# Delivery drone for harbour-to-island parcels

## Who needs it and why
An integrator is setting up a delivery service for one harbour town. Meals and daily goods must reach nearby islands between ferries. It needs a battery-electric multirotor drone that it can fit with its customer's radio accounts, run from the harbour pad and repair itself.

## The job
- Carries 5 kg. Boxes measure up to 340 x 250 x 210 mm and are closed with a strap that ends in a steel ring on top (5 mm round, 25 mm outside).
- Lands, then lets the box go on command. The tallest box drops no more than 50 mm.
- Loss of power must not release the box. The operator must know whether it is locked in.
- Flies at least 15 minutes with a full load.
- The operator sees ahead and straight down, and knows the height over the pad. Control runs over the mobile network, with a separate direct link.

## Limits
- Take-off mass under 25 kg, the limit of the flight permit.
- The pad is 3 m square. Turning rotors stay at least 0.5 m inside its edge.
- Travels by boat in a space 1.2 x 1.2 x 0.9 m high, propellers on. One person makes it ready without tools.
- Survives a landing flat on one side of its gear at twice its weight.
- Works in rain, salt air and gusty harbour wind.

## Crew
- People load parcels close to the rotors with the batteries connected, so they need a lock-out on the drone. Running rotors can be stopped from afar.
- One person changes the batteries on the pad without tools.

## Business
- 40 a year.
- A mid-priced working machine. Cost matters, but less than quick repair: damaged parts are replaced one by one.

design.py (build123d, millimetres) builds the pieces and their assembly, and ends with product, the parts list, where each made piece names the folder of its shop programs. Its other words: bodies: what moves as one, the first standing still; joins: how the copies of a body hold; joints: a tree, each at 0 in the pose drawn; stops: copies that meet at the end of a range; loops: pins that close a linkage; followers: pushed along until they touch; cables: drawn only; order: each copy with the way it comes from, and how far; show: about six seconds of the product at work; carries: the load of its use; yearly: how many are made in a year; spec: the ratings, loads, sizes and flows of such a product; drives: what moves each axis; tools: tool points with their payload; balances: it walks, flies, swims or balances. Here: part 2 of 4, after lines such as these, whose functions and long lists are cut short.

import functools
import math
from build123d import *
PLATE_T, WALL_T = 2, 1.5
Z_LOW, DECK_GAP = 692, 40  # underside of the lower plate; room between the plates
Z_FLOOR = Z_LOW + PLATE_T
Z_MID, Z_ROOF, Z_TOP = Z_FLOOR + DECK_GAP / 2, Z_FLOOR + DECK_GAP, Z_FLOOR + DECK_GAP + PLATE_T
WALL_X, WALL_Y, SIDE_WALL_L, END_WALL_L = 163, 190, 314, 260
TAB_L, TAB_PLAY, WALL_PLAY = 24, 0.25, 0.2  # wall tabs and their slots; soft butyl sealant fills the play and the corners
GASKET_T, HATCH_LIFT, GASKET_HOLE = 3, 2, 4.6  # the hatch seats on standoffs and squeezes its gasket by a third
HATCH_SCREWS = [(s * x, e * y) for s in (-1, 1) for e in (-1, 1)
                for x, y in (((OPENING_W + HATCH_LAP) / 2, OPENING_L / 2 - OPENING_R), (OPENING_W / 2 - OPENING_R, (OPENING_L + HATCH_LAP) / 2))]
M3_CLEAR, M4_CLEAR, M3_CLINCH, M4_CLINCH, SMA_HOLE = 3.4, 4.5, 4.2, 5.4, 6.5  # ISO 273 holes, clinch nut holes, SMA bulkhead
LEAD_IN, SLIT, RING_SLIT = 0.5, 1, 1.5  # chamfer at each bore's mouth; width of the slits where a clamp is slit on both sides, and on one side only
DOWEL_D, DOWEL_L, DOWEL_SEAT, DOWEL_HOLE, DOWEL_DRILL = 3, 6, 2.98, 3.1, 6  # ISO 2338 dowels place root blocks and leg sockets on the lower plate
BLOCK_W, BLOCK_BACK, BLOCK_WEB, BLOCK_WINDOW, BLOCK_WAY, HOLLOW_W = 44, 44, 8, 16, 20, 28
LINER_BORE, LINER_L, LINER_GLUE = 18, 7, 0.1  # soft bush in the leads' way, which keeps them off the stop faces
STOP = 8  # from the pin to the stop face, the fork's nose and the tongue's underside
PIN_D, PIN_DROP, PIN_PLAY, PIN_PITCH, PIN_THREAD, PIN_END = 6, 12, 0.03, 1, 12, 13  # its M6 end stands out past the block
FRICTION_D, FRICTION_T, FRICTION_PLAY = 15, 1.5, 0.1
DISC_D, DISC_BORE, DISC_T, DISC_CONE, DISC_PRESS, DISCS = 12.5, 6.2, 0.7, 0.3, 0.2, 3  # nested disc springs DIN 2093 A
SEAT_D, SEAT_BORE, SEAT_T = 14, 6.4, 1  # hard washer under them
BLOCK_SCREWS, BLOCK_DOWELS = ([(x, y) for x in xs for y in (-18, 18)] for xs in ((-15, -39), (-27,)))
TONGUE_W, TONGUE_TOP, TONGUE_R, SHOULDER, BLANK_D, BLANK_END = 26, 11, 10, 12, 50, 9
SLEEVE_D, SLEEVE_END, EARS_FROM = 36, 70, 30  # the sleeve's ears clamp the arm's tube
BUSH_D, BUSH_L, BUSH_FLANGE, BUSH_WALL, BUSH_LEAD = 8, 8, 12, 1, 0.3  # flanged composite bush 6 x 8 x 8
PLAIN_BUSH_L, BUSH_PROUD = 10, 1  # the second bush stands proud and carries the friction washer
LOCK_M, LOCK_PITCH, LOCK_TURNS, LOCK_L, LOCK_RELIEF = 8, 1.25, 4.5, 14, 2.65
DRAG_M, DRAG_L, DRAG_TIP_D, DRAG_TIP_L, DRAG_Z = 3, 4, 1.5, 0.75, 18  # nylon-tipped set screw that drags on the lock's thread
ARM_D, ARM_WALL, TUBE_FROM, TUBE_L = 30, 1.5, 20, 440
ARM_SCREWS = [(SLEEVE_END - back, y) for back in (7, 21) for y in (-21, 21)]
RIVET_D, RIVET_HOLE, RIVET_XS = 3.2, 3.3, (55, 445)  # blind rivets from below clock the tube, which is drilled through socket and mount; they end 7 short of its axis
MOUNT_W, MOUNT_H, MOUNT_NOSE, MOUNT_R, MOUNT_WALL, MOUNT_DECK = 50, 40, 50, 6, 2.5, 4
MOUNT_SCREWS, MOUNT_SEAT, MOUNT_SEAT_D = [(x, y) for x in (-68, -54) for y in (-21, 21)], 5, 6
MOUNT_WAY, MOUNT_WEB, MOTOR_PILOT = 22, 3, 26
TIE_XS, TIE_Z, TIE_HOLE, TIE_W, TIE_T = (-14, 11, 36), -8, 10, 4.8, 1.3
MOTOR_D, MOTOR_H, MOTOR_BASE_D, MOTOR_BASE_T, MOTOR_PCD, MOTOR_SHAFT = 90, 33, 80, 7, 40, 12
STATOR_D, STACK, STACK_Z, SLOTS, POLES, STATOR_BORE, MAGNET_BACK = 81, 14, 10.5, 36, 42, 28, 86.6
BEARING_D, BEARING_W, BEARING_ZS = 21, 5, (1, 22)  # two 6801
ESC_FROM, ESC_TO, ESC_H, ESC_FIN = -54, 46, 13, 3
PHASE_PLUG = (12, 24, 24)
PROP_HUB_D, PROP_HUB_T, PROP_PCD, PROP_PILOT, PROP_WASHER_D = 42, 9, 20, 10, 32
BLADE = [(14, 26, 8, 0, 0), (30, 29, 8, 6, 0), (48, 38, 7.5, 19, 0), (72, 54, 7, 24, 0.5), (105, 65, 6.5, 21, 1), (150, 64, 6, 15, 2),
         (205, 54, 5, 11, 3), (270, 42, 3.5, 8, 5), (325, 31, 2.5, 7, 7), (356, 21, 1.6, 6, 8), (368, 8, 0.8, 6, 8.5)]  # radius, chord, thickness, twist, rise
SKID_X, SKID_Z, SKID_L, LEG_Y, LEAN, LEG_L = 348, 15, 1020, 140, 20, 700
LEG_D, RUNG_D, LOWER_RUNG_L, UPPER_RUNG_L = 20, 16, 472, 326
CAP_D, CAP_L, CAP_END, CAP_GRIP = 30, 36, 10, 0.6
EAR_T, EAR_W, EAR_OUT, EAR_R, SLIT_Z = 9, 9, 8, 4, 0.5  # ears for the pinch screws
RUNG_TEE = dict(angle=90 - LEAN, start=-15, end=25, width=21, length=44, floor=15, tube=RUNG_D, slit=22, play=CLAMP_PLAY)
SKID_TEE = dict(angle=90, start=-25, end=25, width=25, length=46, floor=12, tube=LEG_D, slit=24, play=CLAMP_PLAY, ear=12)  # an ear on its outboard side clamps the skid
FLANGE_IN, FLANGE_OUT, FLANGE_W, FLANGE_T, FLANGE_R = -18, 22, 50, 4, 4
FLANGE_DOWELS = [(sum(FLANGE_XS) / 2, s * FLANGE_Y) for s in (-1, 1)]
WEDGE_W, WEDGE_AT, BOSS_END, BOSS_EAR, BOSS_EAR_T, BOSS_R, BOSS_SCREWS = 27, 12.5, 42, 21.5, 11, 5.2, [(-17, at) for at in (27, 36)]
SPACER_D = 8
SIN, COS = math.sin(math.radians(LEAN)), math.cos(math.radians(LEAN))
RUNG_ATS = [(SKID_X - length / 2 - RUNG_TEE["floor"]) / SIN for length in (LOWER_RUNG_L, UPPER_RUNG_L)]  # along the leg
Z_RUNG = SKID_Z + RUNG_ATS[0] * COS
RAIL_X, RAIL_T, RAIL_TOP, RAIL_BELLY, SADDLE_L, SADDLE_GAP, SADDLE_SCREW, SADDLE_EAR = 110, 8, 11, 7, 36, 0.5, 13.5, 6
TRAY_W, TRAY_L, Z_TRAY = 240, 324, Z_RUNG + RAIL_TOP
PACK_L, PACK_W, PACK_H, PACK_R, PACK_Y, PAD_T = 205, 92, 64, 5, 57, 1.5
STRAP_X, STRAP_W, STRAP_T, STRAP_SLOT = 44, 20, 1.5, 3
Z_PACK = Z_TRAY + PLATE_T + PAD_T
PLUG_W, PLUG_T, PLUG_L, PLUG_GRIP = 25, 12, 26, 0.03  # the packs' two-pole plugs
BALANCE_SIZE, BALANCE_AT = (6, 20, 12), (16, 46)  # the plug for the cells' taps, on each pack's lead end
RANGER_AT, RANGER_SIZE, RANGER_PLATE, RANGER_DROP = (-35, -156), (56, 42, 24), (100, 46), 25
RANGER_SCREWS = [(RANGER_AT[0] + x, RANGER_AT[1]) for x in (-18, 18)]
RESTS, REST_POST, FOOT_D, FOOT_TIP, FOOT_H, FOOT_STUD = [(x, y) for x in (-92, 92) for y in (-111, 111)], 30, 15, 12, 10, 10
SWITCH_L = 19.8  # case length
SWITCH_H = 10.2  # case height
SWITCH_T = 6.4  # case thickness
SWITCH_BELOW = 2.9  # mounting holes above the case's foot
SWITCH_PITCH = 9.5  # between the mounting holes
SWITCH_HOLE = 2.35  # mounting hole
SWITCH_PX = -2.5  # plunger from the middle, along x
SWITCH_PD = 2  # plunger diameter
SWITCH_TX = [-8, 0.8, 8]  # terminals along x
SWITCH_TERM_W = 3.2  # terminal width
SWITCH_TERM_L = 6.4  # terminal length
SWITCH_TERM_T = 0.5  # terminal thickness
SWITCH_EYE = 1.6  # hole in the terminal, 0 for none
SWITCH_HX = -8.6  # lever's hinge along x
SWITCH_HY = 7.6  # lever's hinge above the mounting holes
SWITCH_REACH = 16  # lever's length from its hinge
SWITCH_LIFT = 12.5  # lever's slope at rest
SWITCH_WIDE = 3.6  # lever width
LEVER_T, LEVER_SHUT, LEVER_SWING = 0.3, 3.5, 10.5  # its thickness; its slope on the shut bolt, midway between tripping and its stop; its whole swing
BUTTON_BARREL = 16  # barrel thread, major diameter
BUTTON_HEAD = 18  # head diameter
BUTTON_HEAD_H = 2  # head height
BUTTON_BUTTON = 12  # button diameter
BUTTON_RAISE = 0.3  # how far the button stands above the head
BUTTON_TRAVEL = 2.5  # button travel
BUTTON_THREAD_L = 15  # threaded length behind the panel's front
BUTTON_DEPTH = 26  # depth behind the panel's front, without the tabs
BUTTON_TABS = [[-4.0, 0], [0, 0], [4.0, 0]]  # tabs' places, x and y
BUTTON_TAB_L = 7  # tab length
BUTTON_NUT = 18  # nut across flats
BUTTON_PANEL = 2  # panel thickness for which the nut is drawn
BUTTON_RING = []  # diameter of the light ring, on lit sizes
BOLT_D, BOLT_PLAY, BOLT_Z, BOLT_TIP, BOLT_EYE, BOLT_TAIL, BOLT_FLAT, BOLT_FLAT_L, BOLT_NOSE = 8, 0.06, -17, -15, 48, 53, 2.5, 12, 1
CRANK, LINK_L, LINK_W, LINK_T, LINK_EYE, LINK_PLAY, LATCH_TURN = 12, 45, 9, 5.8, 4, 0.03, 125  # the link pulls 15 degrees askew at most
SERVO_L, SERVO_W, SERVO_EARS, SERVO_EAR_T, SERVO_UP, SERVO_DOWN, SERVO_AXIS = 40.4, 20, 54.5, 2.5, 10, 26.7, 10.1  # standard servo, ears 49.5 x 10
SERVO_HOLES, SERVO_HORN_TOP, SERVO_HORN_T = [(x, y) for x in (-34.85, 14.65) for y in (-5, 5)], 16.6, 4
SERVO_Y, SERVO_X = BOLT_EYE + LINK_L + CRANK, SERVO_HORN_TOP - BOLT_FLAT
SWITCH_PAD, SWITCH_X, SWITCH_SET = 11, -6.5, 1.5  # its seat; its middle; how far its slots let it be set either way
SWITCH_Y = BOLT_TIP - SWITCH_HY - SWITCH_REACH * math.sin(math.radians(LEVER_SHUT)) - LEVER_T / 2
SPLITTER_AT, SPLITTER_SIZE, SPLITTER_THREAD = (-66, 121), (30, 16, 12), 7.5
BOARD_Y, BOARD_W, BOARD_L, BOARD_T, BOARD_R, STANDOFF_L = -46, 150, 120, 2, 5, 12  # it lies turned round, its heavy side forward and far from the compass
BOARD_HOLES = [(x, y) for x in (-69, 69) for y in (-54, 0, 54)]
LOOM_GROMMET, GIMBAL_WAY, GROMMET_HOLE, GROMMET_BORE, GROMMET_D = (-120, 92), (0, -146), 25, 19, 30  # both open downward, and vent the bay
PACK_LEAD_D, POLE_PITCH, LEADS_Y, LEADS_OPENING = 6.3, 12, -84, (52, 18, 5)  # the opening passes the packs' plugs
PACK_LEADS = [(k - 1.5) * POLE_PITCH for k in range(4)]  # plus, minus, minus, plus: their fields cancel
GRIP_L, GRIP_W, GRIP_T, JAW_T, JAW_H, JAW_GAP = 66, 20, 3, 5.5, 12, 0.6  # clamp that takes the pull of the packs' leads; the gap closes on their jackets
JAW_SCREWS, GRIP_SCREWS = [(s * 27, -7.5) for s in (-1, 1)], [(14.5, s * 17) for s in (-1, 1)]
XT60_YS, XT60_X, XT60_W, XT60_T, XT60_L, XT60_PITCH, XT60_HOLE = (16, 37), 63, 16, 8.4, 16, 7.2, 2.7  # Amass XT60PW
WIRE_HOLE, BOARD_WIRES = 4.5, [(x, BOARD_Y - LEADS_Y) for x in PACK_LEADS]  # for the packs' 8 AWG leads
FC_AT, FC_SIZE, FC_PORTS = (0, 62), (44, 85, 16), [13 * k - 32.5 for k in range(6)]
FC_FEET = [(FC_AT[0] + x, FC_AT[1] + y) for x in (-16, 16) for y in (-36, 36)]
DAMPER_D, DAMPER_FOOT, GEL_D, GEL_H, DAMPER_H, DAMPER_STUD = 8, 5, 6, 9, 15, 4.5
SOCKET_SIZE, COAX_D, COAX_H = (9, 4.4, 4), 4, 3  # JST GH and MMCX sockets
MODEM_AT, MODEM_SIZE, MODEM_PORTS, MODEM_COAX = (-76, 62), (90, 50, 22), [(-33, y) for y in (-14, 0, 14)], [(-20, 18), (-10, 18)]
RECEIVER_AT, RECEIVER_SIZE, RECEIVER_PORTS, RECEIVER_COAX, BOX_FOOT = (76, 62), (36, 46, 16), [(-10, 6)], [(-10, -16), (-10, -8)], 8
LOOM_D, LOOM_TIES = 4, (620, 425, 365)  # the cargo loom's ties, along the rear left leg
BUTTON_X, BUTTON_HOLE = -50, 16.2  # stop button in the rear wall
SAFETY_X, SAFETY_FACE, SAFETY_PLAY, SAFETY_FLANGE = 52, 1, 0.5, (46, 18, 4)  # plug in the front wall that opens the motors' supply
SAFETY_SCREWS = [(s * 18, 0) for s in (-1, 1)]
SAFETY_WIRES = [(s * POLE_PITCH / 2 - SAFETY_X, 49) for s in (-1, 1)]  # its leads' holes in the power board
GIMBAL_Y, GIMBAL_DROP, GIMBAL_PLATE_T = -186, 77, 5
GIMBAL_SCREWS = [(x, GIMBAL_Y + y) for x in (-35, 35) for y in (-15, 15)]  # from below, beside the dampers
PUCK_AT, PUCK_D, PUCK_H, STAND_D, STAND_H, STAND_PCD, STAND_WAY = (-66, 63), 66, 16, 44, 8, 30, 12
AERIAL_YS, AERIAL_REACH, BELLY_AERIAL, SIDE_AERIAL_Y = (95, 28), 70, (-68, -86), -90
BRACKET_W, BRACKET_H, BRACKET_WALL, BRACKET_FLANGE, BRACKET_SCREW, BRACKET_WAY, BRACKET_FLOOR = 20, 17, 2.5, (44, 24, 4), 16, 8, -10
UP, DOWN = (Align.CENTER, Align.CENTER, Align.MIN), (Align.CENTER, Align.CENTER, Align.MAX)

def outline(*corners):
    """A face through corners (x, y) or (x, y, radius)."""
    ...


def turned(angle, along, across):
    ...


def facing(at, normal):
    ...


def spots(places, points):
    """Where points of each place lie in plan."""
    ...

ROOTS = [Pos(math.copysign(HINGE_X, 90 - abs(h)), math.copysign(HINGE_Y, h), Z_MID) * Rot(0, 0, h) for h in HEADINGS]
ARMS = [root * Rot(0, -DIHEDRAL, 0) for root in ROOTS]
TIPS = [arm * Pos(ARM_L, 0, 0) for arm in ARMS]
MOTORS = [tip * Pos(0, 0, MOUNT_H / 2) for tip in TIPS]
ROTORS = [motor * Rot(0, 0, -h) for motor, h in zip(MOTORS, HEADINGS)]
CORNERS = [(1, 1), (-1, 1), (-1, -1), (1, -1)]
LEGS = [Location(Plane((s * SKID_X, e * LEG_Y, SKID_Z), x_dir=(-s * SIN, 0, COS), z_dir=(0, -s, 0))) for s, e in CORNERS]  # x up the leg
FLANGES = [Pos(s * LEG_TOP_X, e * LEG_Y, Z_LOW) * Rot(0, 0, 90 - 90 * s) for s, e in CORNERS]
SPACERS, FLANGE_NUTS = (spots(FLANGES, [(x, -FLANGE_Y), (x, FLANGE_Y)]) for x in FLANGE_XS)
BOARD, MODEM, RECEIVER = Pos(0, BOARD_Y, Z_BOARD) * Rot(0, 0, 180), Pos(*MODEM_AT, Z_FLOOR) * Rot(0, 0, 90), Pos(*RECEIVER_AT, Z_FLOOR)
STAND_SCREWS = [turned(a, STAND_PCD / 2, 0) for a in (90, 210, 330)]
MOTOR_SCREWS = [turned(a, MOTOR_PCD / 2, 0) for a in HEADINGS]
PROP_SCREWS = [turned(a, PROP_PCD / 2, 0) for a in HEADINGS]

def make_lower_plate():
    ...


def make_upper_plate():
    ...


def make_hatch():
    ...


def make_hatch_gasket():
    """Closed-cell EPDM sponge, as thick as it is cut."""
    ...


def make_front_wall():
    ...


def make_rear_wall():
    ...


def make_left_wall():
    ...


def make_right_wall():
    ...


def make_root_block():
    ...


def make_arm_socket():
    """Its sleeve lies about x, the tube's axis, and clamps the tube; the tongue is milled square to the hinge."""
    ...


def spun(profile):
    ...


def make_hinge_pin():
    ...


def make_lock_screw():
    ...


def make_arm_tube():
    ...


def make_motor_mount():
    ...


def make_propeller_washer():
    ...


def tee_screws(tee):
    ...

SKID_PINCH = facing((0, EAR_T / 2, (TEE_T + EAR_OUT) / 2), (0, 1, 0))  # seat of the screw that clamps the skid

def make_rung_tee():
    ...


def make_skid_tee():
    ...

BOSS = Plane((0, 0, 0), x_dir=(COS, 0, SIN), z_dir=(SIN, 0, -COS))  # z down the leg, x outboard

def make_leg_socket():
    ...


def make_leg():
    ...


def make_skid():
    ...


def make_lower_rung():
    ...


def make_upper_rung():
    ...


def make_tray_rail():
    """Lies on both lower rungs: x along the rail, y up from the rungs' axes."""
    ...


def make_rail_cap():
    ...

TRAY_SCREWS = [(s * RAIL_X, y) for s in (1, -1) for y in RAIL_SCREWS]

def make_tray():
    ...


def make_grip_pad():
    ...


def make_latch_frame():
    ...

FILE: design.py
def make_lead_clamp():
    """One of two like halves under the lower plate; the leads stand along y at x = 0."""
    face = JAW_GAP / 2
    section = outline((face, 0), (face, -JAW_H), (face + JAW_T, -JAW_H, 1), (face + JAW_T, -GRIP_T, 1), (GRIP_W, -GRIP_T, 1), (GRIP_W, 0))
    with BuildPart() as clamp:
        extrude(Plane.XZ * section, amount=GRIP_L / 2, both=True)
        with Locations(*[(0, y, 0) for y in PACK_LEADS]):
            Hole(PACK_LEAD_D / 2)
        with Locations(*[(0, y, -JAW_H) for y in PACK_LEADS]):
            Cone(PACK_LEAD_D / 2 + 1, PACK_LEAD_D / 2, 1, align=UP, mode=Mode.SUBTRACT)
        with Locations(*[facing((0, y, z), (1, 0, 0)) for y, z in JAW_SCREWS]):
            Hole(M3_CLEAR / 2)
        with BuildSketch():
            with Locations(*GRIP_SCREWS):
                SlotCenterToCenter(JAW_GAP, M3_CLEAR)
        extrude(amount=-GRIP_T, mode=Mode.SUBTRACT)
    return clamp.part


def make_power_board():
    with BuildPart() as board:
        with BuildSketch():
            RectangleRounded(BOARD_W, BOARD_L, BOARD_R)
            with Locations(*BOARD_HOLES):
                Circle(3.2 / 2, mode=Mode.SUBTRACT)
            with Locations(*BOARD_WIRES, *SAFETY_WIRES):
                Circle(WIRE_HOLE / 2, mode=Mode.SUBTRACT)
            with Locations(*[(s * XT60_X, y + e * XT60_PITCH / 2) for s, e in CORNERS for y in XT60_YS]):
                Circle(XT60_HOLE / 2, mode=Mode.SUBTRACT)
        extrude(amount=BOARD_T)
    return board.part


# ================================================================ bought: fasteners
CAP_HEADS = {2: (3.8, 1.5), 3: (5.5, 2.5), 4: (7, 3)}  # ISO 4762: head, key
BUTTON_HEADS = {3: (5.7, 1.65, 2), 4: (7.6, 2.2, 2.5)}  # ISO 7380: head, height, key


def make_screw(name):
    standard, size = name.split(" M")
    d, length = map(int, size.split("x"))
    with BuildPart() as screw:
        if standard == "ISO4762":
            (head, key), high = CAP_HEADS[d], d
            Cylinder(head / 2, high, align=UP)
            chamfer(screw.edges().sort_by(Axis.Z)[-1], 0.09 * d)
        else:
            head, high, key = BUTTON_HEADS[d]
            with BuildSketch(Plane.XZ):
                with BuildLine():
                    Polyline((0.62 * key, high), (0, high), (0, 0), (head / 2, 0), (head / 2, 0.15 * high))
                    RadiusArc((head / 2, 0.15 * high), (0.62 * key, high), -0.6 * head)
                make_face()
            revolve(axis=Axis.Z)
        with BuildSketch(Plane.XY.offset(high)):
            RegularPolygon(key / 2, 6, major_radius=False)
        extrude(amount=-0.55 * high, mode=Mode.SUBTRACT)
        Cylinder(d / 2, length, align=DOWN)
    return screw.part


def sleeve(outside, inside, length):
    with BuildPart() as part:
        Cylinder(outside / 2, length, align=UP)
        Hole(inside / 2)
    return part.part


def make_clinch_nut(d):
    shank, body, high = {3: (M3_CLINCH, 6.3, 1.5), 4: (M4_CLINCH, 7.9, 2)}[d]
    with BuildPart() as nut:
        Cylinder(body / 2, high, align=UP)
        Cylinder(shank / 2, 0.9, align=DOWN)
        Hole(d / 2)
    return nut.part


def make_lock_nut(d):
    """ISO 10511"""
    flats, hexagon, high = {3: (5.5, 2.4, 4), 6: (10, 5.2, 7)}[d]
    with BuildPart() as nut:
        with BuildSketch():
            RegularPolygon(flats / 2, 6, major_radius=False)
        extrude(amount=hexagon)
        Cylinder(0.47 * flats, high, align=UP)
        Hole(d / 2)
    return nut.part


def make_switch_nut():
    """ISO 4032 M2"""
    with BuildPart() as nut:
        with BuildSketch():
            RegularPolygon(4 / 2, 6, major_radius=False)
            Circle(2 / 2, mode=Mode.SUBTRACT)
        extrude(amount=1.6)
    return nut.part


def make_drag_screw():
    """Its nylon tip ends on z = 0."""
    with BuildPart() as screw:
        with Locations((0, 0, DRAG_TIP_L)):
            Cylinder(DRAG_M / 2, DRAG_L - DRAG_TIP_L, align=UP)
        chamfer(screw.edges().filter_by(GeomType.CIRCLE), 0.3)
        Cylinder(DRAG_TIP_D / 2, DRAG_TIP_L, align=UP)
        with BuildSketch(Plane.XY.offset(DRAG_L)):
            RegularPolygon(1.5 / 2, 6, major_radius=False)
        extrude(amount=-1.2, mode=Mode.SUBTRACT)
    return screw.part


def make_disc_spring():
    """Unloaded; its outer edge stands on z = 0."""
    with BuildPart() as disc:
        with BuildSketch(Plane.XZ):
            Polygon((DISC_D / 2, 0), (DISC_D / 2, DISC_T), (DISC_BORE / 2, DISC_T + DISC_CONE), (DISC_BORE / 2, DISC_CONE), align=None)
        revolve(axis=Axis.Z)
    return disc.part


def plain_bush(bore_d, length):
    with BuildPart() as bush:
        Cylinder(bore_d / 2 + BUSH_WALL, length, align=UP)
        chamfer(bush.edges().filter_by(GeomType.CIRCLE), 0.3)
        Hole(bore_d / 2)
        chamfer(bush.edges().filter_by(GeomType.CIRCLE).filter_by(lambda e: e.radius < bore_d / 2 + 0.01), 0.2)
    return bush.part


def make_hinge_bush():
    with BuildPart() as bush:
        Cylinder(BUSH_D / 2, BUSH_L - BUSH_WALL, align=DOWN)
        chamfer(bush.edges().sort_by(Axis.Z)[0], 0.3)
        Cylinder(BUSH_FLANGE / 2, BUSH_WALL, align=UP)
        Hole(PIN_D / 2)
    return bush.part


def make_dowel():
    with BuildPart() as dowel:
        Cylinder(DOWEL_D / 2, DOWEL_L, align=UP)
        chamfer(dowel.edges().filter_by(GeomType.CIRCLE), 0.3)
    return dowel.part


def make_tube_rivet():
    """As set, through sleeve and tube."""
    r, back = RIVET_D / 2, ARM_D / 2 - ARM_WALL - SLEEVE_D / 2
    return spun([(1.5, 1.3), (3.35, 0.45), (3.35, 0), (r, 0), (r, back - 0.05), (2.3, back - 0.5), (2.3, back - 1.6), (r, back - RIVET_D), (1, back - RIVET_D - 1.2)])


def make_rest_foot():
    with BuildPart() as foot:
        Cone(FOOT_TIP / 2, FOOT_D / 2, FOOT_H, align=DOWN)
        fillet(foot.edges().sort_by(Axis.Z)[0], 2)
        Cylinder(4 / 2, FOOT_STUD, align=UP)
    return foot.part


def make_shoulder_screw():
    with BuildPart() as screw:
        Cylinder(LINK_EYE / 2 - 0.005, 6, align=UP)
        with Locations((0, 0, 6)):
            Cylinder(3.5, 3, align=UP)
        with BuildSketch(Plane.XY.offset(9)):
            RegularPolygon(1, 6, major_radius=False)
        extrude(amount=-1.5, mode=Mode.SUBTRACT)
        Cylinder(1.1, 0.8, align=DOWN)
        with Locations((0, 0, -0.8)):
            Cylinder(1.5, 3.7, align=DOWN)
    return screw.part


def make_grommet():
    with BuildPart() as grommet:
        with Locations((0, 0, 1), (0, 0, -PLATE_T - 1)):
            Cylinder(GROMMET_D / 2, 2)
        fillet(grommet.edges().filter_by(GeomType.CIRCLE), 0.8)
        Cylinder(GROMMET_HOLE / 2, PLATE_T, align=DOWN)
        Hole(GROMMET_BORE / 2)
    return grommet.part


def make_skid_cap():
    with BuildPart() as cap:
        with Locations((0, 0, CAP_END)):
            Cylinder(CAP_D / 2, CAP_L, align=DOWN)
        fillet(cap.edges().sort_by(Axis.Z)[-1], 10)
        fillet(cap.edges().sort_by(Axis.Z)[0], 4)
        Cylinder((LEG_D - CAP_GRIP) / 2, CAP_L, align=DOWN, mode=Mode.SUBTRACT)
    return cap.part


# ================================================================ bought: rotor drive
def make_motor_base():
    with BuildPart() as base:
        with BuildSketch():
            Circle(MOTOR_BASE_D / 2)
            with PolarLocations(29, 8, 22.5):
                SlotOverall(14, 11, mode=Mode.SUBTRACT)
        extrude(amount=MOTOR_BASE_T)
        Cylinder(STATOR_BORE / 2, BEARING_ZS[1] + BEARING_W, align=UP)  # bearing tube
        Cylinder(MOTOR_PILOT / 2 - 0.05, 2, align=DOWN)
        Hole(BEARING_D / 2 - 1.5)
        with Locations((0, 0, BEARING_ZS[0] - BEARING_W), (0, 0, BEARING_ZS[1])):
            Cylinder(BEARING_D / 2, 2 * BEARING_W, align=UP, mode=Mode.SUBTRACT)
        with Locations(*MOTOR_SCREWS):
            Hole(4 / 2)
    return base.part


@functools.cache
def make_motor_stator():
    with BuildPart() as stator:
        with BuildSketch(Plane.XY.offset(STACK_Z)):
            Circle(STATOR_D / 2)
            Circle(STATOR_BORE / 2, mode=Mode.SUBTRACT)
            with PolarLocations(21, 6):
                Circle(5, mode=Mode.SUBTRACT)
            with PolarLocations(STATOR_D / 2 - 5, SLOTS):
                Rectangle(12, 3.4, mode=Mode.SUBTRACT)
        extrude(amount=STACK)
    return stator.part


def make_motor_windings():
    with BuildPart() as coils:
        with BuildSketch(Plane.XY.offset(STACK_Z - 2.5)):
            Circle(STATOR_D / 2 - 2)
            Circle(STATOR_D / 2 - 10, mode=Mode.SUBTRACT)
        extrude(amount=STACK + 5)
        add(make_motor_stator(), mode=Mode.SUBTRACT)
    return coils.part


def make_motor_bearing():
    with BuildPart() as bearing:
        Cylinder(BEARING_D / 2, BEARING_W, align=UP)
        Hole(MOTOR_SHAFT / 2 + 0.03)
        with BuildSketch(Plane.XY, Plane.XY.offset(BEARING_W - 0.3)):
            Circle(BEARING_D / 2 - 1.3)
            Circle(MOTOR_SHAFT / 2 + 1.4, mode=Mode.SUBTRACT)
        extrude(amount=0.3, mode=Mode.SUBTRACT)  # seals
    return bearing.part


def make_motor_magnets():
    with BuildPart() as ring:
        with BuildSketch(Plane.XY.offset(STACK_Z - 0.5)):
            Circle(MAGNET_BACK / 2)
            Circle(STATOR_D / 2 + 0.5, mode=Mode.SUBTRACT)
            with PolarLocations(STATOR_D / 2 + 0.5, POLES):
                Rectangle(3.6, 1, mode=Mode.SUBTRACT)
        extrude(amount=STACK + 1)
    return ring.part


def make_motor_bell():
    r, inner, roof, top = MOTOR_D / 2, MAGNET_BACK / 2, BEARING_ZS[1] + BEARING_W + 0.5, MOTOR_H - 2
    side = outline((0, -1.5), (7.3, -1.5), (7.3, 0.9), (MOTOR_SHAFT / 2, 0.9), (MOTOR_SHAFT / 2, roof - 0.4), (7.3, roof - 0.4), (7.3, roof), (inner, roof), (inner, MOTOR_BASE_T + 0.5),
                   (r, MOTOR_BASE_T + 0.5), (r, top - 3), (r - 3, top), (PROP_HUB_D / 2, top), (PROP_HUB_D / 2 - 2, MOTOR_H), (PROP_PILOT / 2 - 0.02, MOTOR_H),
                   (PROP_PILOT / 2 - 0.02, MOTOR_H + 5), (PROP_PILOT / 2 - 0.6, MOTOR_H + 6), (0, MOTOR_H + 6))
    with BuildPart() as bell:
        revolve(Plane.XZ * side, Axis.Z)
        with BuildSketch(Plane.XY.offset(roof)):
            with PolarLocations(31, 8, 22.5):
                RectangleRounded(15, 14, 4)
        extrude(amount=MOTOR_H, mode=Mode.SUBTRACT)  # cooling windows
        with Locations(*[(x, y, roof) for x, y in PROP_SCREWS]):
            Cylinder(3 / 2, MOTOR_H, align=UP, mode=Mode.SUBTRACT)
    return bell.part


def aerofoil(radius, chord, thick, twist, rise):
    """A blade section across x, its nose toward +y."""
    def point(u, side):
        half = thick * (1.48 * math.sqrt(u) - 0.63 * u - 1.76 * u ** 2 + 1.42 * u ** 3 - 0.47 * u ** 4)
        y, z = turned(twist, (0.35 - u) * chord, side * half + 0.16 * chord * (u * (1 - u) - 0.2) * min(twist / 10, 1))
        return Vector(radius, y, PROP_HUB_T / 2 + rise + z)
    stations = (1, 0.8, 0.55, 0.3, 0.12, 0.03)
    points = [*[point(u, 1) for u in stations], point(0, 0), *[point(u, -1) for u in reversed(stations)]]
    return Wire([Edge.make_spline(points), Edge.make_line(points[-1], points[0])])


@functools.cache
def make_propeller_ccw():
    blade = Solid.make_loft([aerofoil(*row) for row in BLADE])
    with BuildPart() as propeller:
        with BuildSketch():
            Circle(PROP_HUB_D / 2)
        extrude(amount=PROP_HUB_T)
        with PolarLocations(0, 2):
            add(blade)
        Hole(PROP_PILOT / 2)
        with Locations(*PROP_SCREWS):
            Hole(3.2 / 2)
    return propeller.part


def make_propeller_cw():
    with BuildPart() as propeller:
        add(mirror(make_propeller_ccw(), Plane.XZ, mode=Mode.PRIVATE))
    return propeller.part


def make_speed_controller():
    z = -MOUNT_H / 2
    with BuildPart() as case:
        with BuildSketch(Plane.XY.offset(z)):
            with Locations(((ESC_FROM + ESC_TO) / 2, 0)):
                RectangleRounded(ESC_TO - ESC_FROM, MOUNT_W, 5)
        extrude(amount=-ESC_H)
        with Locations(*[(0, 5 * k + 2.5, z - ESC_H) for k in range(-4, 4)]):
            Box(2 * MOTOR_D, 2.5, 2 * ESC_FIN, mode=Mode.SUBTRACT)  # between the cooling fins
    return case.part


def make_controller_tie():
    top = TIE_Z - math.sqrt((TIE_HOLE / 2) ** 2 - (TIE_W / 2) ** 2)
    low = -MOUNT_H / 2 - ESC_H
    with BuildPart() as tie:
        with BuildSketch(Plane.YZ):
            with Locations((0, (top + low) / 2)):
                RectangleRounded(MOUNT_W + 2 * TIE_T, top - low + 2 * TIE_T, TIE_T)
                Rectangle(MOUNT_W, top - low, mode=Mode.SUBTRACT)
        extrude(amount=TIE_W / 2, both=True)
        with Locations((0, MOUNT_W / 2, -MOUNT_H / 2)):
            Box(7.9, 5, 7, align=(Align.CENTER, Align.MIN, Align.CENTER))  # ratchet head
    return tie.part


def make_loom_tie():
    r, far = LEG_D / 2, (LEG_D + LOOM_D) / 2 + 0.1
    with BuildPart() as tie:
        for grow, mode in ((TIE_T, Mode.ADD), (0, Mode.SUBTRACT)):
            with BuildSketch(Plane.YZ):
                Circle(r + grow)
                with Locations((0, -far)):
                    Circle(LOOM_D / 2 + grow)
                lean = math.degrees(math.asin((r - LOOM_D / 2) / far))
                flank = [turned(-lean, r + grow, 0), Vector(turned(-lean, LOOM_D / 2 + grow, 0)) + Vector(0, -far)]
                Polygon(flank[0], (-flank[0][0], flank[0][1]), (-flank[1].X, flank[1].Y), flank[1], align=None)
            extrude(amount=TIE_W / 2, both=True, mode=mode)
        with Locations((0, 0, r + 0.5)):
            Box(7.9, 7, 5, align=UP)  # ratchet head
    return tie.part


def make_phase_plug():
    with BuildPart() as plug:
        with BuildSketch():
            RectangleRounded(*PHASE_PLUG[:2], 4)
        extrude(amount=PHASE_PLUG[2] / 2, both=True)
        with BuildSketch():
            Rectangle(*PHASE_PLUG[:2])
            RectangleRounded(PHASE_PLUG[0] - 1, PHASE_PLUG[1] - 1, 3.5, mode=Mode.SUBTRACT)
        extrude(amount=0.6, mode=Mode.SUBTRACT)  # where its halves meet
    return plug.part


# ================================================================ bought: batteries and plugs
def make_battery_pack():
    with BuildPart() as pack:
        with BuildSketch(Plane.YZ):
            with Locations((0, PACK_H / 2)):
                RectangleRounded(PACK_W, PACK_H, PACK_R)
        extrude(amount=PACK_L / 2, both=True)
        chamfer(pack.edges().group_by(Axis.X)[0], 4)  # the shrink sleeve is drawn in over the lead end
        fillet(pack.edges().group_by(Axis.X)[-1], 2)
    return pack.part


def make_balance_plug():
    """Taped flat on the pack's end, which lies at x = 0."""
    with BuildPart() as plug:
        Box(*BALANCE_SIZE, align=(Align.MAX, Align.CENTER, Align.CENTER))
        with Locations(*[(-BALANCE_SIZE[0] / 2, 2.5 * k, -BALANCE_SIZE[2] / 2) for k in range(-3, 4)]):
            Box(1.2, 1.2, 8, mode=Mode.SUBTRACT)  # seven contacts
    return plug.part


def make_battery_strap():
    w, low = PACK_W / 2, -PAD_T - PLATE_T
    outer = outline((-w - STRAP_T, low - STRAP_T, STRAP_T), (w + STRAP_T, low - STRAP_T, STRAP_T), (w + STRAP_T, PACK_H + STRAP_T, PACK_R + STRAP_T), (-w - STRAP_T, PACK_H + STRAP_T, PACK_R + STRAP_T))
    inner = outline((-w, low), (w, low), (w, PACK_H, PACK_R), (-w, PACK_H, PACK_R))
    with BuildPart() as strap:
        extrude(Plane.YZ * outer, amount=STRAP_W / 2, both=True)
        with BuildSketch(Plane.XY.offset(PACK_H)):
            with Locations((0, 22)):
                RectangleRounded(STRAP_W + 7, 12, 3)  # buckle
            with Locations((0, -8)):
                Rectangle(STRAP_W, 52)  # the tail, laid back on its hook tape
        extrude(amount=2 * STRAP_T + 1)
        extrude(Plane.YZ * inner, amount=STRAP_W, both=True, mode=Mode.SUBTRACT)
    return strap.part


def keyed(width, thick):
    """Section of a power plug: two cut corners keep it from going in the wrong way round."""
    w, t = width / 2, thick / 2
    return outline((-w, -t, 1), (w - 0.6 * t, -t), (w, -0.4 * t), (w, 0.4 * t), (w - 0.6 * t, t), (-w, t, 1))


def plug_half(width, thick, length, nose):
    """One half of a pair, its face on z = 0 and its leads at -z; nose > 0 enters the other half, nose < 0 takes it."""
    wall_t = 1.2 - PLUG_GRIP / 2 * (nose > 0)
    shell, inner = keyed(width, thick), keyed(width - 2 * wall_t, thick - 2 * wall_t)
    with BuildPart() as half:
        extrude(shell, amount=-length)
        extrude(inner, amount=nose, mode=Mode.ADD if nose > 0 else Mode.SUBTRACT)
        with Locations(*[(0, s * thick / 2, -length + 3 + 2 * k) for s in (-1, 1) for k in range(3)]):
            Box(width / 2, 0.8, 0.9, mode=Mode.SUBTRACT)  # finger ribs
    return half.part


def make_safety_socket():
    """Its flange lies behind the front wall, whose outer face is z = 0."""
    half = plug_half(PLUG_W, PLUG_T, PLUG_L, 10)
    with BuildPart() as socket:
        with Locations((0, 0, SAFETY_FACE)):
            add(half)
        with BuildSketch(Plane.XY.offset(-WALL_T)):
            RectangleRounded(*SAFETY_FLANGE[:2], 4)
            with Locations(*SAFETY_SCREWS):
                Circle(3 / 2, mode=Mode.SUBTRACT)
        extrude(amount=-SAFETY_FLANGE[2])
    return socket.part


def make_signal_plug():
    with BuildPart() as plug:
        Box(SOCKET_SIZE[0] + PLUG_GRIP, SOCKET_SIZE[1], 2 * SOCKET_SIZE[2])
        with Locations((0, SOCKET_SIZE[1] / 2, 2.5)):
            Box(3, 1.6, 3)  # latch
    return plug.part


# ================================================================ bought: avionics
def make_flight_controller():
    with BuildPart() as case:
        with BuildSketch():
            RectangleRounded(*FC_SIZE[:2], 4)
        extrude(amount=FC_SIZE[2])
        chamfer(case.edges().group_by(Axis.Z)[-1], 1.5)
        with Locations(*[(s * FC_SIZE[0] / 2, y, FC_SIZE[2] / 2 + 1) for s in (-1, 1) for y in FC_PORTS]):
            Box(2 * SOCKET_SIZE[2], *SOCKET_SIZE[:2], mode=Mode.SUBTRACT)
        with Locations(*[(x - FC_AT[0], y - FC_AT[1]) for x, y in FC_FEET]):
            Cylinder(3 / 2, 6, align=UP, mode=Mode.SUBTRACT)
    return case.part


def make_damper():
    """A column of soft gel between a tapped foot and a cap with a stud."""
    with BuildPart() as damper:
        Cylinder(DAMPER_D / 2, DAMPER_H, align=UP)
        with BuildSketch(Plane.XY.offset(DAMPER_FOOT)):
            Circle(DAMPER_D)
            Circle(GEL_D / 2, mode=Mode.SUBTRACT)
        extrude(amount=GEL_H, mode=Mode.SUBTRACT)
        Cylinder(3 / 2, DAMPER_H + DAMPER_STUD, align=UP)
        Cylinder(3 / 2, DAMPER_FOOT - 0.4, align=UP, mode=Mode.SUBTRACT)
    return damper.part


def radio_box(size, feet, ports, coax):
    """A case with two tapped feet; one half of its top has fins, the other the sockets."""
    with BuildPart() as case:
        with BuildSketch():
            RectangleRounded(*size[:2], 4)
        extrude(amount=size[2])
        with Locations(*[(x, 0, size[2]) for x in range(2, size[0] // 2 - 4, 5)]):
            Box(2.5, size[1], 5, mode=Mode.SUBTRACT)
        with Locations(*[(x, y, size[2]) for x, y in ports]):
            Box(SOCKET_SIZE[1], SOCKET_SIZE[0], 2 * SOCKET_SIZE[2], mode=Mode.SUBTRACT)
        with Locations(*[(x, y, size[2]) for x, y in coax]):
            Cylinder(COAX_D / 2, COAX_H, align=UP)
        with Locations(*feet):
            Cylinder(3 / 2, 8, align=UP, mode=Mode.SUBTRACT)
    return case.part


def make_satellite_puck():
    with BuildPart() as puck:
        Cylinder(PUCK_D / 2, PUCK_H, align=UP)
        fillet(puck.edges().sort_by(Axis.Z)[-1], 7)
        chamfer(puck.edges().sort_by(Axis.Z)[0], 3)
        with Locations(*STAND_SCREWS):
            Cylinder(3 / 2, 7, align=UP, mode=Mode.SUBTRACT)
    return puck.part


SMA_D, SMA_L, SMA_SEAT, SMA_TAIL = 6.35, 11, 5.5, 5  # SMA bulkhead jack, 1/4-36


def make_aerial_jack():
    """Its hexagon lies on z = 0, the thread points down through the panel."""
    with BuildPart() as jack:
        with BuildSketch():
            RegularPolygon(4, 6, major_radius=False)
        extrude(amount=2)
        Cylinder(2.5, SMA_TAIL, align=UP)
        Cylinder(SMA_D / 2, SMA_L, align=DOWN)
    return jack.part


def make_aerial_nut():
    with BuildPart() as nut:
        with BuildSketch():
            RegularPolygon(4, 6, major_radius=False)
            Circle(SMA_D / 2, mode=Mode.SUBTRACT)
        extrude(amount=-2)
    return nut.part


def aerial_foot():
    with BuildPart() as foot:
        Cylinder(5.5, 14, align=DOWN)
        chamfer(foot.edges().sort_by(Axis.Z)[-1], 1)
        Cylinder(SMA_D / 2, SMA_L - SMA_SEAT, align=DOWN, mode=Mode.SUBTRACT)  # an SMA plug tightens on the jack's end
    return foot.part


def make_whip_aerial():
    foot = aerial_foot()
    with BuildPart() as whip:
        with Locations((0, 0, -10)):
            Cone(3.8, 5, 94, align=DOWN)
        fillet(whip.edges().sort_by(Axis.Z)[0], 3)
        add(foot)
    return whip.part


def make_paddle_aerial():
    foot, blade = aerial_foot(), outline((-5, -10), (-12, -30, 10), (-12, -120, 6), (12, -120, 6), (12, -30, 10), (5, -10))
    with BuildPart() as paddle:
        extrude(Plane.XZ * blade, amount=4, both=True)
        add(foot)
    return paddle.part


def make_elbow_aerial():
    """Its whip is turned down, along x."""
    foot = aerial_foot()
    with BuildPart() as whip:
        with Locations(facing((0, 0, -17), (-1, 0, 0))):
            Cone(3.8, 5, 124, align=DOWN)
        fillet(whip.edges().sort_by(Axis.X)[-1], 3)
        with Locations((0, 0, -17)):
            Box(12, 10.4, 11)
        add(foot)
    return whip.part


def make_button_body():
    with BuildPart() as body:
        with Locations((0, 0, BUTTON_HEAD_H / 2)):
            Cylinder(BUTTON_HEAD / 2, BUTTON_HEAD_H)
        chamfer(body.edges().sort_by(Axis.Z)[-1], 0.8)
        with Locations((0, 0, -BUTTON_THREAD_L / 2)):
            Cylinder(BUTTON_BARREL / 2, BUTTON_THREAD_L)
        with Locations((0, 0, -BUTTON_DEPTH / 2)):
            Cylinder(BUTTON_BARREL / 2 - 1, BUTTON_DEPTH)  # plastic switch block
        with Locations(*[(x, y, -BUTTON_DEPTH - BUTTON_TAB_L / 2) for x, y in BUTTON_TABS]):
            Box(0.5, 2.2 if BUTTON_BARREL < 14 else 2.8, BUTTON_TAB_L)
        with Locations(*[Location((x, y, -BUTTON_DEPTH - BUTTON_TAB_L + 2), (0, 90, 0)) for x, y in BUTTON_TABS]):
            Cylinder(0.6, 1, mode=Mode.SUBTRACT)
        for ring in BUTTON_RING:  # light ring round the button
            with Locations((0, 0, BUTTON_HEAD_H)):
                Cylinder(ring / 2, 0.5, mode=Mode.SUBTRACT)
        with Locations((0, 0, BUTTON_HEAD_H - 2.6 - BUTTON_TRAVEL)):
            Cylinder(BUTTON_BUTTON / 2 + 0.1, 9, align=(Align.CENTER, Align.CENTER, Align.MIN), mode=Mode.SUBTRACT)
    return body.part


def make_button_button():
    with BuildPart() as button:
        with Locations((0, 0, BUTTON_HEAD_H - 2.5)):
            Cylinder(BUTTON_BUTTON / 2, 2.5 + BUTTON_RAISE, align=(Align.CENTER, Align.CENTER, Align.MIN))
        fillet(button.edges().sort_by(Axis.Z)[-1], 0.25)
    return button.part


def make_button_nut():
    with BuildPart() as nut:
        with BuildSketch(Plane.XY.offset(-BUTTON_PANEL)):
            RegularPolygon(BUTTON_NUT / 2, 6, major_radius=False)
            Circle(BUTTON_BARREL / 2 + 0.04, mode=Mode.SUBTRACT)
        extrude(amount=-3)
    return nut.part


def make_rangefinder():
    with BuildPart() as case:
        with BuildSketch():
            RectangleRounded(*RANGER_SIZE[:2], 12)
        extrude(amount=-RANGER_SIZE[2])
        fillet(case.edges().group_by(Axis.Z)[0], 7)
        with Locations((-10, 0, -RANGER_SIZE[2]), (10, 0, -RANGER_SIZE[2])):
            Cylinder(8, 4, mode=Mode.SUBTRACT)  # lenses
        with Locations(*[(x - RANGER_AT[0], 0) for x, y in RANGER_SCREWS]):
            Cylinder(3 / 2, 8, align=DOWN, mode=Mode.SUBTRACT)
    return case.part


def make_loom_splitter():
    with BuildPart() as case:
        with BuildSketch():
            RectangleRounded(*SPLITTER_SIZE[:2], 3)
        extrude(amount=-SPLITTER_SIZE[2])
        with Locations((-10, 0), (10, 0)):
            Cylinder(3 / 2, SPLITTER_THREAD, align=DOWN, mode=Mode.SUBTRACT)
    return case.part


# ---- camera gimbal: origin on the lower plate's underside
def make_gimbal_base():
    with BuildPart() as base:
        for z, width in ((0, 80), (-17, 58)):
            with BuildSketch(Plane.XY.offset(z)):
                RectangleRounded(width, 46, 9)
            extrude(amount=-GIMBAL_PLATE_T)
        with Locations(*[(21 * s, 9 * e, -11) for s, e in CORNERS]):
            Sphere(7.5)  # damper balls
        with Locations((0, 0, -22)):
            Cylinder(25, 14, align=DOWN)  # pan motor
        with Locations((0, 0, -28)):
            Cylinder(4.05, 8, align=DOWN, mode=Mode.SUBTRACT)
        with Locations(*[(x, y - GIMBAL_Y) for x, y in GIMBAL_SCREWS]):
            Hole(M3_CLEAR / 2)
    return base.part


def make_gimbal_pan_arm():
    z = -GIMBAL_DROP
    side = outline((0, -45), (35, -45, 6), (35, z), (44, z), (44, -38, 14), (0, -38))
    with BuildPart() as arm:
        with Locations((0, 0, -36.2)):
            Cylinder(16, 9, align=DOWN)
            Cylinder(4, 8, align=UP)
        extrude(Plane.YZ * side, amount=9, both=True)
        with Locations(facing((0, 32, z), (0, 1, 0))):
            Cylinder(14, 13, align=UP)  # roll motor
            Cylinder(4.05, 8, align=UP, mode=Mode.SUBTRACT)
    return arm.part


def make_gimbal_roll_arm():
    z = -GIMBAL_DROP
    plan = outline((0, 25), (25, 25, 5), (25, 0), (31, 0), (31, 31, 11), (0, 31))
    with BuildPart() as arm:
        with Locations(facing((0, 31.8, z), (0, 1, 0))):
            Cylinder(13, 7, align=DOWN)
            Cylinder(4, 8, align=UP)
        extrude(Plane.XY.offset(z) * plan, amount=8, both=True)
        with Locations(facing((23.2, 0, z), (1, 0, 0))):
            Cylinder(13, 9, align=UP)  # tilt motor
            Cylinder(4.05, 6, align=UP, mode=Mode.SUBTRACT)
    return arm.part


def make_gimbal_camera():
    z = -GIMBAL_DROP
    with BuildPart() as camera:
        with Locations((0, 0, z)):
            Box(46, 36, 36)
        fillet(camera.edges().filter_by(Axis.X), 9)
        with Locations(facing((0, -26, z), (0, 1, 0))):
            Cylinder(12, 14, align=UP)
            Cone(10, 6, 3, align=UP, mode=Mode.SUBTRACT)  # lens
        with Locations(facing((23, 0, z), (1, 0, 0))):
            Cylinder(4, 6, align=UP)
    return camera.part


# ---- servo: its ears' underside on z = 0, its output up z
def make_servo_case():
    mid = SERVO_AXIS - SERVO_L / 2
    with BuildPart() as case:
        with BuildSketch(Plane.XY.offset(-SERVO_DOWN)):
            with Locations((mid, 0)):
                RectangleRounded(SERVO_L, SERVO_W, 1)
        extrude(amount=SERVO_UP + SERVO_DOWN)
        with BuildSketch():
            with Locations((mid, 0)):
                RectangleRounded(SERVO_EARS, SERVO_W, 1.6)
            with Locations(*SERVO_HOLES):
                Circle(2.2, mode=Mode.SUBTRACT)
        extrude(amount=SERVO_EAR_T)
        with Locations((0, 0, SERVO_UP), (-8, 0, SERVO_UP)):
            Cylinder(6, 1.6, align=UP)
        with Locations((0, 0, SERVO_UP - 4)):
            Cylinder(3, 6, align=UP, mode=Mode.SUBTRACT)
    return case.part


def make_servo_crank():
    """The splined output with its aluminium arm and screw."""
    with BuildPart() as crank:
        with BuildSketch(Plane.XY.offset(SERVO_HORN_TOP)):
            Circle(6)
            with Locations((-CRANK / 2, 0)):
                SlotCenterToCenter(CRANK, 7)
            with Locations((-CRANK, 0)):
                Circle(3 / 2, mode=Mode.SUBTRACT)
        extrude(amount=-SERVO_HORN_T)
        with Locations((0, 0, SERVO_UP - 3.9)):
            Cylinder(2.95, SERVO_HORN_TOP + 1.5 - SERVO_UP + 3.9, align=UP)
    return crank.part


def make_switch_case():
    top = SWITCH_H - SWITCH_BELOW
    with BuildPart() as case:
        with Locations((0, top - SWITCH_H / 2, SWITCH_T / 2)):
            Box(SWITCH_L, SWITCH_H, SWITCH_T)
        chamfer(case.edges().filter_by(Axis.Z), 0.4)
        with Locations((-SWITCH_PITCH / 2, 0, SWITCH_T / 2), (SWITCH_PITCH / 2, 0, SWITCH_T / 2)):
            Cylinder(SWITCH_HOLE / 2, SWITCH_T, mode=Mode.SUBTRACT)
        with Locations((SWITCH_PX, top - 1.4, SWITCH_T / 2)):
            Box(SWITCH_PD + 0.9, 2.8, SWITCH_PD + 0.1, mode=Mode.SUBTRACT)  # the plunger's guide
        with Locations((SWITCH_HX, SWITCH_HY, SWITCH_T / 2)):
            Cylinder(0.65, SWITCH_WIDE + 0.2, mode=Mode.SUBTRACT)  # groove for the lever's hinge
        with BuildSketch(Plane.XY.offset(SWITCH_T - 1.2)):
            with Locations((0, top - SWITCH_H / 2)):
                Rectangle(SWITCH_L, SWITCH_H)
                Rectangle(SWITCH_L - 0.4, SWITCH_H - 0.4, mode=Mode.SUBTRACT)
        extrude(amount=0.15, mode=Mode.SUBTRACT)  # joint of case and cover
    return case.part


def make_switch_plunger():
    """With its lever, at rest."""
    under = (SWITCH_PX - SWITCH_HX) * math.tan(math.radians(SWITCH_LIFT)) + SWITCH_HY  # the lever's height over the plunger
    foot = SWITCH_H - SWITCH_BELOW - 1
    with BuildPart() as lever:
        with Locations(Location((SWITCH_HX, SWITCH_HY, SWITCH_T / 2), (0, 0, SWITCH_LIFT))):
            Cylinder(0.6, SWITCH_WIDE)  # rolled end, the hinge
            with Locations((SWITCH_REACH / 2, 0, 0)):
                Box(SWITCH_REACH, LEVER_T, SWITCH_WIDE)
        with Locations(Location((SWITCH_PX, (under - 0.1 + foot) / 2, SWITCH_T / 2), (90, 0, 0))):
            Cylinder(SWITCH_PD / 2, under - 0.1 - foot)  # the plunger, which follows the lever
    return lever.part


def make_switch_terminals():
    with BuildPart() as tabs:
        with Locations(*[(x, -SWITCH_BELOW - SWITCH_TERM_L / 2, SWITCH_T / 2) for x in SWITCH_TX]):
            Box(SWITCH_TERM_T, SWITCH_TERM_L, SWITCH_TERM_W)
        if SWITCH_EYE:
            with Locations(*[Location((x, -SWITCH_BELOW - SWITCH_TERM_L + 2.2, SWITCH_T / 2), (0, 90, 0)) for x in SWITCH_TX]):
                Cylinder(SWITCH_EYE / 2, 2, mode=Mode.SUBTRACT)
    return tabs.part


# ================================================================ places
FLIP = Rot(180, 0, 0)
HEAD_SIDE, NUT_SIDE = (facing((0, s * TONGUE_W / 2, -PIN_DROP), (0, s, 0)) for s in (1, -1))  # the tongue's flanks
CHEEK = NUT_SIDE * Pos(0, 0, (BLOCK_W - TONGUE_W) / 2)
RUNG_TEES = [leg * Pos(at, 0, 0) for at in RUNG_ATS for leg in LEGS]
SKID_TEES = [leg * Location(Plane((0, 0, 0), x_dir=(0, 0, -1), z_dir=(0, -1, 0))) for leg in LEGS]

RAILS = [Location(Plane((s * RAIL_X, 0, Z_RUNG), x_dir=(0, 1, 0), z_dir=(1, 0, 0))) for s in (1, -1)]
RAIL_CAPS = [rail * Pos(e * LEG_Y, 0, 0) for rail in RAILS for e in (1, -1)]
PACKS = [Pos(0, e * PACK_Y, Z_PACK) for e in (1, -1)]
LATCH = Pos(0, 0, Z_TRAY)
SERVO = LATCH * Location(Plane((SERVO_X, SERVO_Y, BOLT_Z), x_dir=(0, 1, 0), z_dir=(-1, 0, 0)))
SWITCH = LATCH * Pos(SWITCH_X, SWITCH_Y, -SWITCH_PAD - SWITCH_T)
PRESSED = Pos(SWITCH_HX, SWITCH_HY) * Rot(0, 0, LEVER_SHUT - SWITCH_LIFT) * Pos(-SWITCH_HX, -SWITCH_HY)  # its lever, as the shut bolt holds it
GIMBAL = Pos(0, GIMBAL_Y, Z_LOW)
END_WALLS = [Location(Plane((0, e * WALL_Y + WALL_T / 2, Z_MID - WALL_PLAY / 2), x_dir=(1, 0, 0), z_dir=(0, -1, 0))) for e in (-1, 1)]
SIDE_WALLS = [Location(Plane((s * WALL_X - WALL_T / 2, 0, Z_MID - WALL_PLAY / 2), x_dir=(0, 1, 0), z_dir=(1, 0, 0))) for s in (-1, 1)]
Z_WALL = Z_MID - WALL_PLAY / 2
SAFETY = Location(Plane((SAFETY_X, -WALL_Y - WALL_T / 2, Z_WALL), x_dir=(1, 0, 0), z_dir=(0, -1, 0)))
BRACKETS = [Pos(-WALL_X - WALL_T / 2, y, Z_WALL) * Rot(0, 0, 180) for y in AERIAL_YS]
JACKS = [*[bracket * Pos(AERIAL_REACH, 0, BRACKET_FLOOR + BRACKET_WALL) for bracket in BRACKETS], Pos(*BELLY_AERIAL, Z_FLOOR),
         Location(Plane((WALL_X - WALL_T / 2, SIDE_AERIAL_Y, Z_WALL), x_dir=(0, 0, -1), z_dir=(-1, 0, 0)))]
JACK_PANELS = (BRACKET_WALL, BRACKET_WALL, PLATE_T, WALL_T)
BUTTON = facing((BUTTON_X, WALL_Y + WALL_T / 2, Z_WALL), (0, 1, 0))
Z_RANGER = Z_TRAY - RANGER_DROP - PLATE_T
Z_HATCH = Z_TOP + HATCH_LIFT
Z_STAND = Z_HATCH + WALL_T
PACK_PLUGS = [Location(Plane((-66, 120, 411), x_dir=(0, 1, 0), z_dir=(0.85, 0, 0.53))), Location(Plane((-34, 34, 416), x_dir=(-0.85, 0.53, 0), z_dir=(0.53, 0.85, 0.15)))]
XT60S = [BOARD * Location(Plane((-s * (XT60_X + XT60_L), XT60_YS[e < 0], BOARD_T + XT60_T / 2), x_dir=(0, s, 0), z_dir=(-s, 0, 0))) for s, e in CORNERS]
JAW_SEATS = [Location(Plane((JAW_GAP / 2 + JAW_T, y, z), x_dir=(0, 1, 0), z_dir=(1, 0, 0))) for y, z in JAW_SCREWS]
FC_PLUGS = [Location(Plane((FC_AT[0] + s * FC_SIZE[0] / 2, FC_AT[1] + y, Z_FLOOR + DAMPER_H + FC_SIZE[2] / 2 + 1), x_dir=(0, s, 0), z_dir=(s, 0, 0))) for s in (1, -1) for y in FC_PORTS]
RADIO_PLUGS = [box * Pos(x, y, size[2]) * Rot(0, 0, 90) for box, size, ports in ((MODEM, MODEM_SIZE, MODEM_PORTS), (RECEIVER, RECEIVER_SIZE, RECEIVER_PORTS)) for x, y in ports]
BALANCE_PLUGS = [pack * Pos(-PACK_L / 2, *BALANCE_AT) for pack in PACKS]


def above(points, z):
    return [Pos(x, y, z) for x, y in points]


def below(points, z):
    return [Pos(x, y, z) * FLIP for x, y in points]


def on(frames, places):
    return [frame * place for frame in frames for place in places]


def each(shape, places):
    return [place * shape for place in places]


# every screw that has no lock nut goes in with medium threadlocker
SCREWS = {"Block screw": "ISO7380 M4x10", "Flange screw": "ISO4762 M4x12", "Outer flange screw": "ISO4762 M4x8", "Spacer screw": "ISO7380 M4x10", "Hatch screw": "ISO7380 M3x6",
          "Mount screw": "ISO4762 M3x12", "Arm screw": "ISO4762 M3x12", "Motor screw": "ISO4762 M4x10", "Propeller screw": "ISO7380 M3x16", "Pinch screw": "ISO4762 M3x10", "Socket screw": "ISO4762 M3x12",
          "Saddle screw": "ISO4762 M3x12", "Tray screw": "ISO7380 M3x8", "Post screw": "ISO7380 M3x8", "Latch screw": "ISO7380 M4x8", "Servo screw": "ISO7380 M4x8",
          "Switch screw": "ISO4762 M2x16", "Rest screw": "ISO7380 M4x10", "Splitter screw": "ISO7380 M3x8", "Board screw": "ISO7380 M3x8", "Unit screw": "ISO7380 M3x6", "Gimbal screw": "ISO7380 M3x10",
          "Clamp screw": "ISO7380 M3x8", "Jaw screw": "ISO4762 M3x16", "Puck screw": "ISO7380 M3x16", "Bracket screw": "ISO7380 M3x8", "Safety screw": "ISO7380 M3x6"}

if __name__ == "__main__":
    screw = functools.cache(lambda name: make_screw(SCREWS[name]))
    skid_cap, whip = make_skid_cap(), make_whip_aerial()
    assembly = Compound(children=[
        Pos(0, 0, Z_LOW) * make_lower_plate(),  # Lower plate-1
        Pos(0, 0, Z_ROOF) * make_upper_plate(),  # Upper plate-1
        Pos(0, 0, Z_TOP) * make_hatch_gasket(),  # Hatch gasket-1
        Pos(0, 0, Z_HATCH) * make_hatch(),  # Hatch-1
        END_WALLS[0] * make_front_wall(),  # Front wall-1
        END_WALLS[1] * make_rear_wall(),  # Rear wall-1
        SIDE_WALLS[0] * make_left_wall(),  # Left wall-1
        SIDE_WALLS[1] * make_right_wall(),  # Right wall-1
        *each(sleeve(SPACER_D, 4, DECK_GAP), above(SPACERS, Z_FLOOR)),  # Spacer
        *each(screw("Spacer screw"), above(SPACERS, Z_TOP)),  # Spacer screw
        *each(make_clinch_nut(4), above(FLANGE_NUTS, Z_FLOOR)),  # Flange nut
        *each(sleeve(M3_CLINCH, 3, PLATE_T + HATCH_LIFT), above(HATCH_SCREWS, Z_ROOF)),  # Hatch nut
        *each(screw("Hatch screw"), above(HATCH_SCREWS, Z_STAND)),  # Hatch screw
        *each(make_root_block(), ROOTS),  # Root block
        *each(make_dowel(), above(spots(ROOTS, BLOCK_DOWELS), Z_LOW) + below(spots(FLANGES, FLANGE_DOWELS), Z_FLOOR)),  # Dowel
        *each(sleeve(BLOCK_WAY - LINER_GLUE, LINER_BORE, LINER_L), on(ROOTS, [facing((-STOP - LEAD_IN, 0, 0), (-1, 0, 0))])),  # Cable bush
        *each(screw("Block screw"), below(spots(ROOTS, BLOCK_SCREWS), Z_LOW) + above(spots(ROOTS, BLOCK_SCREWS), Z_TOP)),  # Block screw
        *each(make_hinge_pin(), on(ROOTS, [HEAD_SIDE * Pos(0, 0, BUSH_WALL)])),  # Hinge pin
        *each(sleeve(SEAT_D, SEAT_BORE, SEAT_T), on(ROOTS, [CHEEK])),  # Hinge washer
        *each(make_disc_spring(), on(ROOTS, [CHEEK * Pos(0, 0, SEAT_T + k * DISC_T) for k in range(DISCS)])),  # Disc spring
        *each(make_lock_nut(PIN_D), on(ROOTS, [CHEEK * Pos(0, 0, SEAT_T + DISCS * DISC_T + DISC_CONE - DISC_PRESS)])),  # Hinge nut
        *each(make_lock_screw(), on(ROOTS, [Pos(0, 0, TONGUE_TOP)])),  # Lock screw
        *each(make_drag_screw(), on(ROOTS, [facing((LOCK_M / 2 - 0.04, 0, DRAG_Z), (1, 0, 0))])),  # Drag screw
        *each(make_arm_socket(), ARMS),  # Arm socket
        *each(make_hinge_bush(), on(ROOTS, [HEAD_SIDE])),  # Hinge bush
        *each(plain_bush(PIN_D, PLAIN_BUSH_L), on(ROOTS, [NUT_SIDE * Pos(0, 0, BUSH_PROUD - PLAIN_BUSH_L)])),  # Plain hinge bush
        *each(sleeve(FRICTION_D, BUSH_D + FRICTION_PLAY, FRICTION_T), on(ROOTS, [NUT_SIDE])),  # Friction washer
        *each(make_arm_tube(), on(ARMS, [Pos(TUBE_FROM, 0, 0)])),  # Arm tube
        *each(screw("Arm screw"), on(ARMS, above(ARM_SCREWS, MOUNT_SEAT))),  # Arm screw
        *each(make_tube_rivet(), on(ARMS, below([(x, 0) for x in RIVET_XS], -SLEEVE_D / 2))),  # Tube rivet
        *each(make_motor_mount(), TIPS),  # Motor mount
        *each(screw("Mount screw"), on(TIPS, above(MOUNT_SCREWS, MOUNT_SEAT))),  # Mount screw
        *each(make_motor_base(), MOTORS),  # Motor base
        *each(make_motor_stator(), MOTORS),  # Motor stator
        *each(make_motor_windings(), MOTORS),  # Motor windings
        *each(make_motor_bearing(), on(MOTORS, [Pos(0, 0, z) for z in BEARING_ZS])),  # Motor bearing
        *each(make_motor_bell(), ROTORS),  # Motor bell
        *each(make_motor_magnets(), ROTORS),  # Motor magnets
        *each(screw("Motor screw"), on(MOTORS, below(MOTOR_SCREWS, -MOUNT_DECK))),  # Motor screw
        *each(make_speed_controller(), TIPS),  # Speed controller
        *each(make_controller_tie(), on(TIPS, [Pos(x, 0, 0) for x in TIE_XS])),  # Controller tie
        *each(make_phase_plug(), on(TIPS, [Pos(MOUNT_NOSE + PHASE_PLUG[0] / 2, 0, -3)])),  # Phase plug
        *each(make_propeller_ccw(), on(ROTORS[0::2], [Pos(0, 0, MOTOR_H)])),  # Propeller CCW
        *each(make_propeller_cw(), on(ROTORS[1::2], [Pos(0, 0, MOTOR_H)])),  # Propeller CW
        *each(make_propeller_washer(), on(ROTORS, [Pos(0, 0, MOTOR_H + PROP_HUB_T)])),  # Propeller washer
        *each(screw("Propeller screw"), on(ROTORS, above(PROP_SCREWS, MOTOR_H + PROP_HUB_T + PLATE_T))),  # Propeller screw
        *each(make_leg_socket(), FLANGES),  # Leg socket
        *each(screw("Flange screw"), below(SPACERS, Z_LOW - FLANGE_T)),  # Flange screw
        *each(screw("Outer flange screw"), below(FLANGE_NUTS, Z_LOW - FLANGE_T)),  # Outer flange screw
        *each(make_leg(), on(LEGS, [Pos(SKID_TEE["floor"], 0, 0)])),  # Leg
        *each(make_rung_tee(), RUNG_TEES),  # Rung tee
        *each(make_skid_tee(), SKID_TEES),  # Skid tee
        *each(screw("Pinch screw"), on(RUNG_TEES, above(tee_screws(RUNG_TEE), EAR_T / 2)) + on(SKID_TEES, above(tee_screws(SKID_TEE), EAR_T / 2)) + on(SKID_TEES, [SKID_PINCH])),  # Pinch screw
        *each(screw("Socket screw"), on(FLANGES, [BOSS.location * facing((x, BOSS_EAR_T / 2, z), (0, 1, 0)) for x, z in BOSS_SCREWS])),  # Socket screw
        *each(make_lower_rung(), [Pos(-LOWER_RUNG_L / 2, e * LEG_Y, Z_RUNG) for e in (1, -1)]),  # Lower rung
        *each(make_upper_rung(), [Pos(-UPPER_RUNG_L / 2, e * LEG_Y, SKID_Z + RUNG_ATS[1] * COS) for e in (1, -1)]),  # Upper rung
        *each(make_skid(), [Pos(s * SKID_X, -SKID_L / 2, SKID_Z) * Rot(0, 0, 90) for s in (1, -1)]),  # Skid
        *each(skid_cap, [facing((s * SKID_X, SKID_L / 2, SKID_Z), (0, 1, 0)) for s in (1, -1)]),  # Rear skid cap
        *each(skid_cap, [facing((s * SKID_X, -SKID_L / 2, SKID_Z), (0, -1, 0)) for s in (1, -1)]),  # Front skid cap
        *each(make_loom_tie(), on(LEGS[1:2], [Pos(at, 0, 0) for at in LOOM_TIES])),  # Loom tie
        *each(make_tray_rail(), RAILS),  # Tray rail
        *each(make_rail_cap(), RAIL_CAPS),  # Rail cap
        *each(screw("Saddle screw"), on(RAIL_CAPS, [facing((s * SADDLE_SCREW, -SADDLE_GAP - SADDLE_EAR, 0), (0, -1, 0)) for s in (-1, 1)])),  # Saddle screw
        LATCH * make_tray(),  # Tray-1
        *each(screw("Tray screw"), above(TRAY_SCREWS, Z_TRAY + PLATE_T)),  # Tray screw
        *each(make_grip_pad(), on(PACKS, [Pos(0, 0, -PAD_T)])),  # Grip pad
        *each(make_battery_pack(), PACKS),  # Battery pack
        *each(make_balance_plug(), BALANCE_PLUGS),  # Balance plug
        *each(make_battery_strap(), on(PACKS, [Pos(s * STRAP_X, 0, 0) for s in (-1, 1)])),  # Battery strap
        *each(plug_half(PLUG_W, PLUG_T, PLUG_L, 10), PACK_PLUGS),  # Pack plug
        *each(plug_half(PLUG_W, PLUG_T, PLUG_L, -10), on(PACK_PLUGS, [FLIP])),  # Supply plug
        *each(sleeve(SPACER_D, 4, REST_POST), above(RESTS, Z_TRAY - REST_POST)),  # Rest post
        *each(make_rest_foot(), above(RESTS, Z_TRAY - REST_POST)),  # Rest foot
        *each(screw("Rest screw"), above(RESTS, Z_TRAY + PLATE_T)),  # Rest screw
        LATCH * make_latch_frame(),  # Latch frame-1
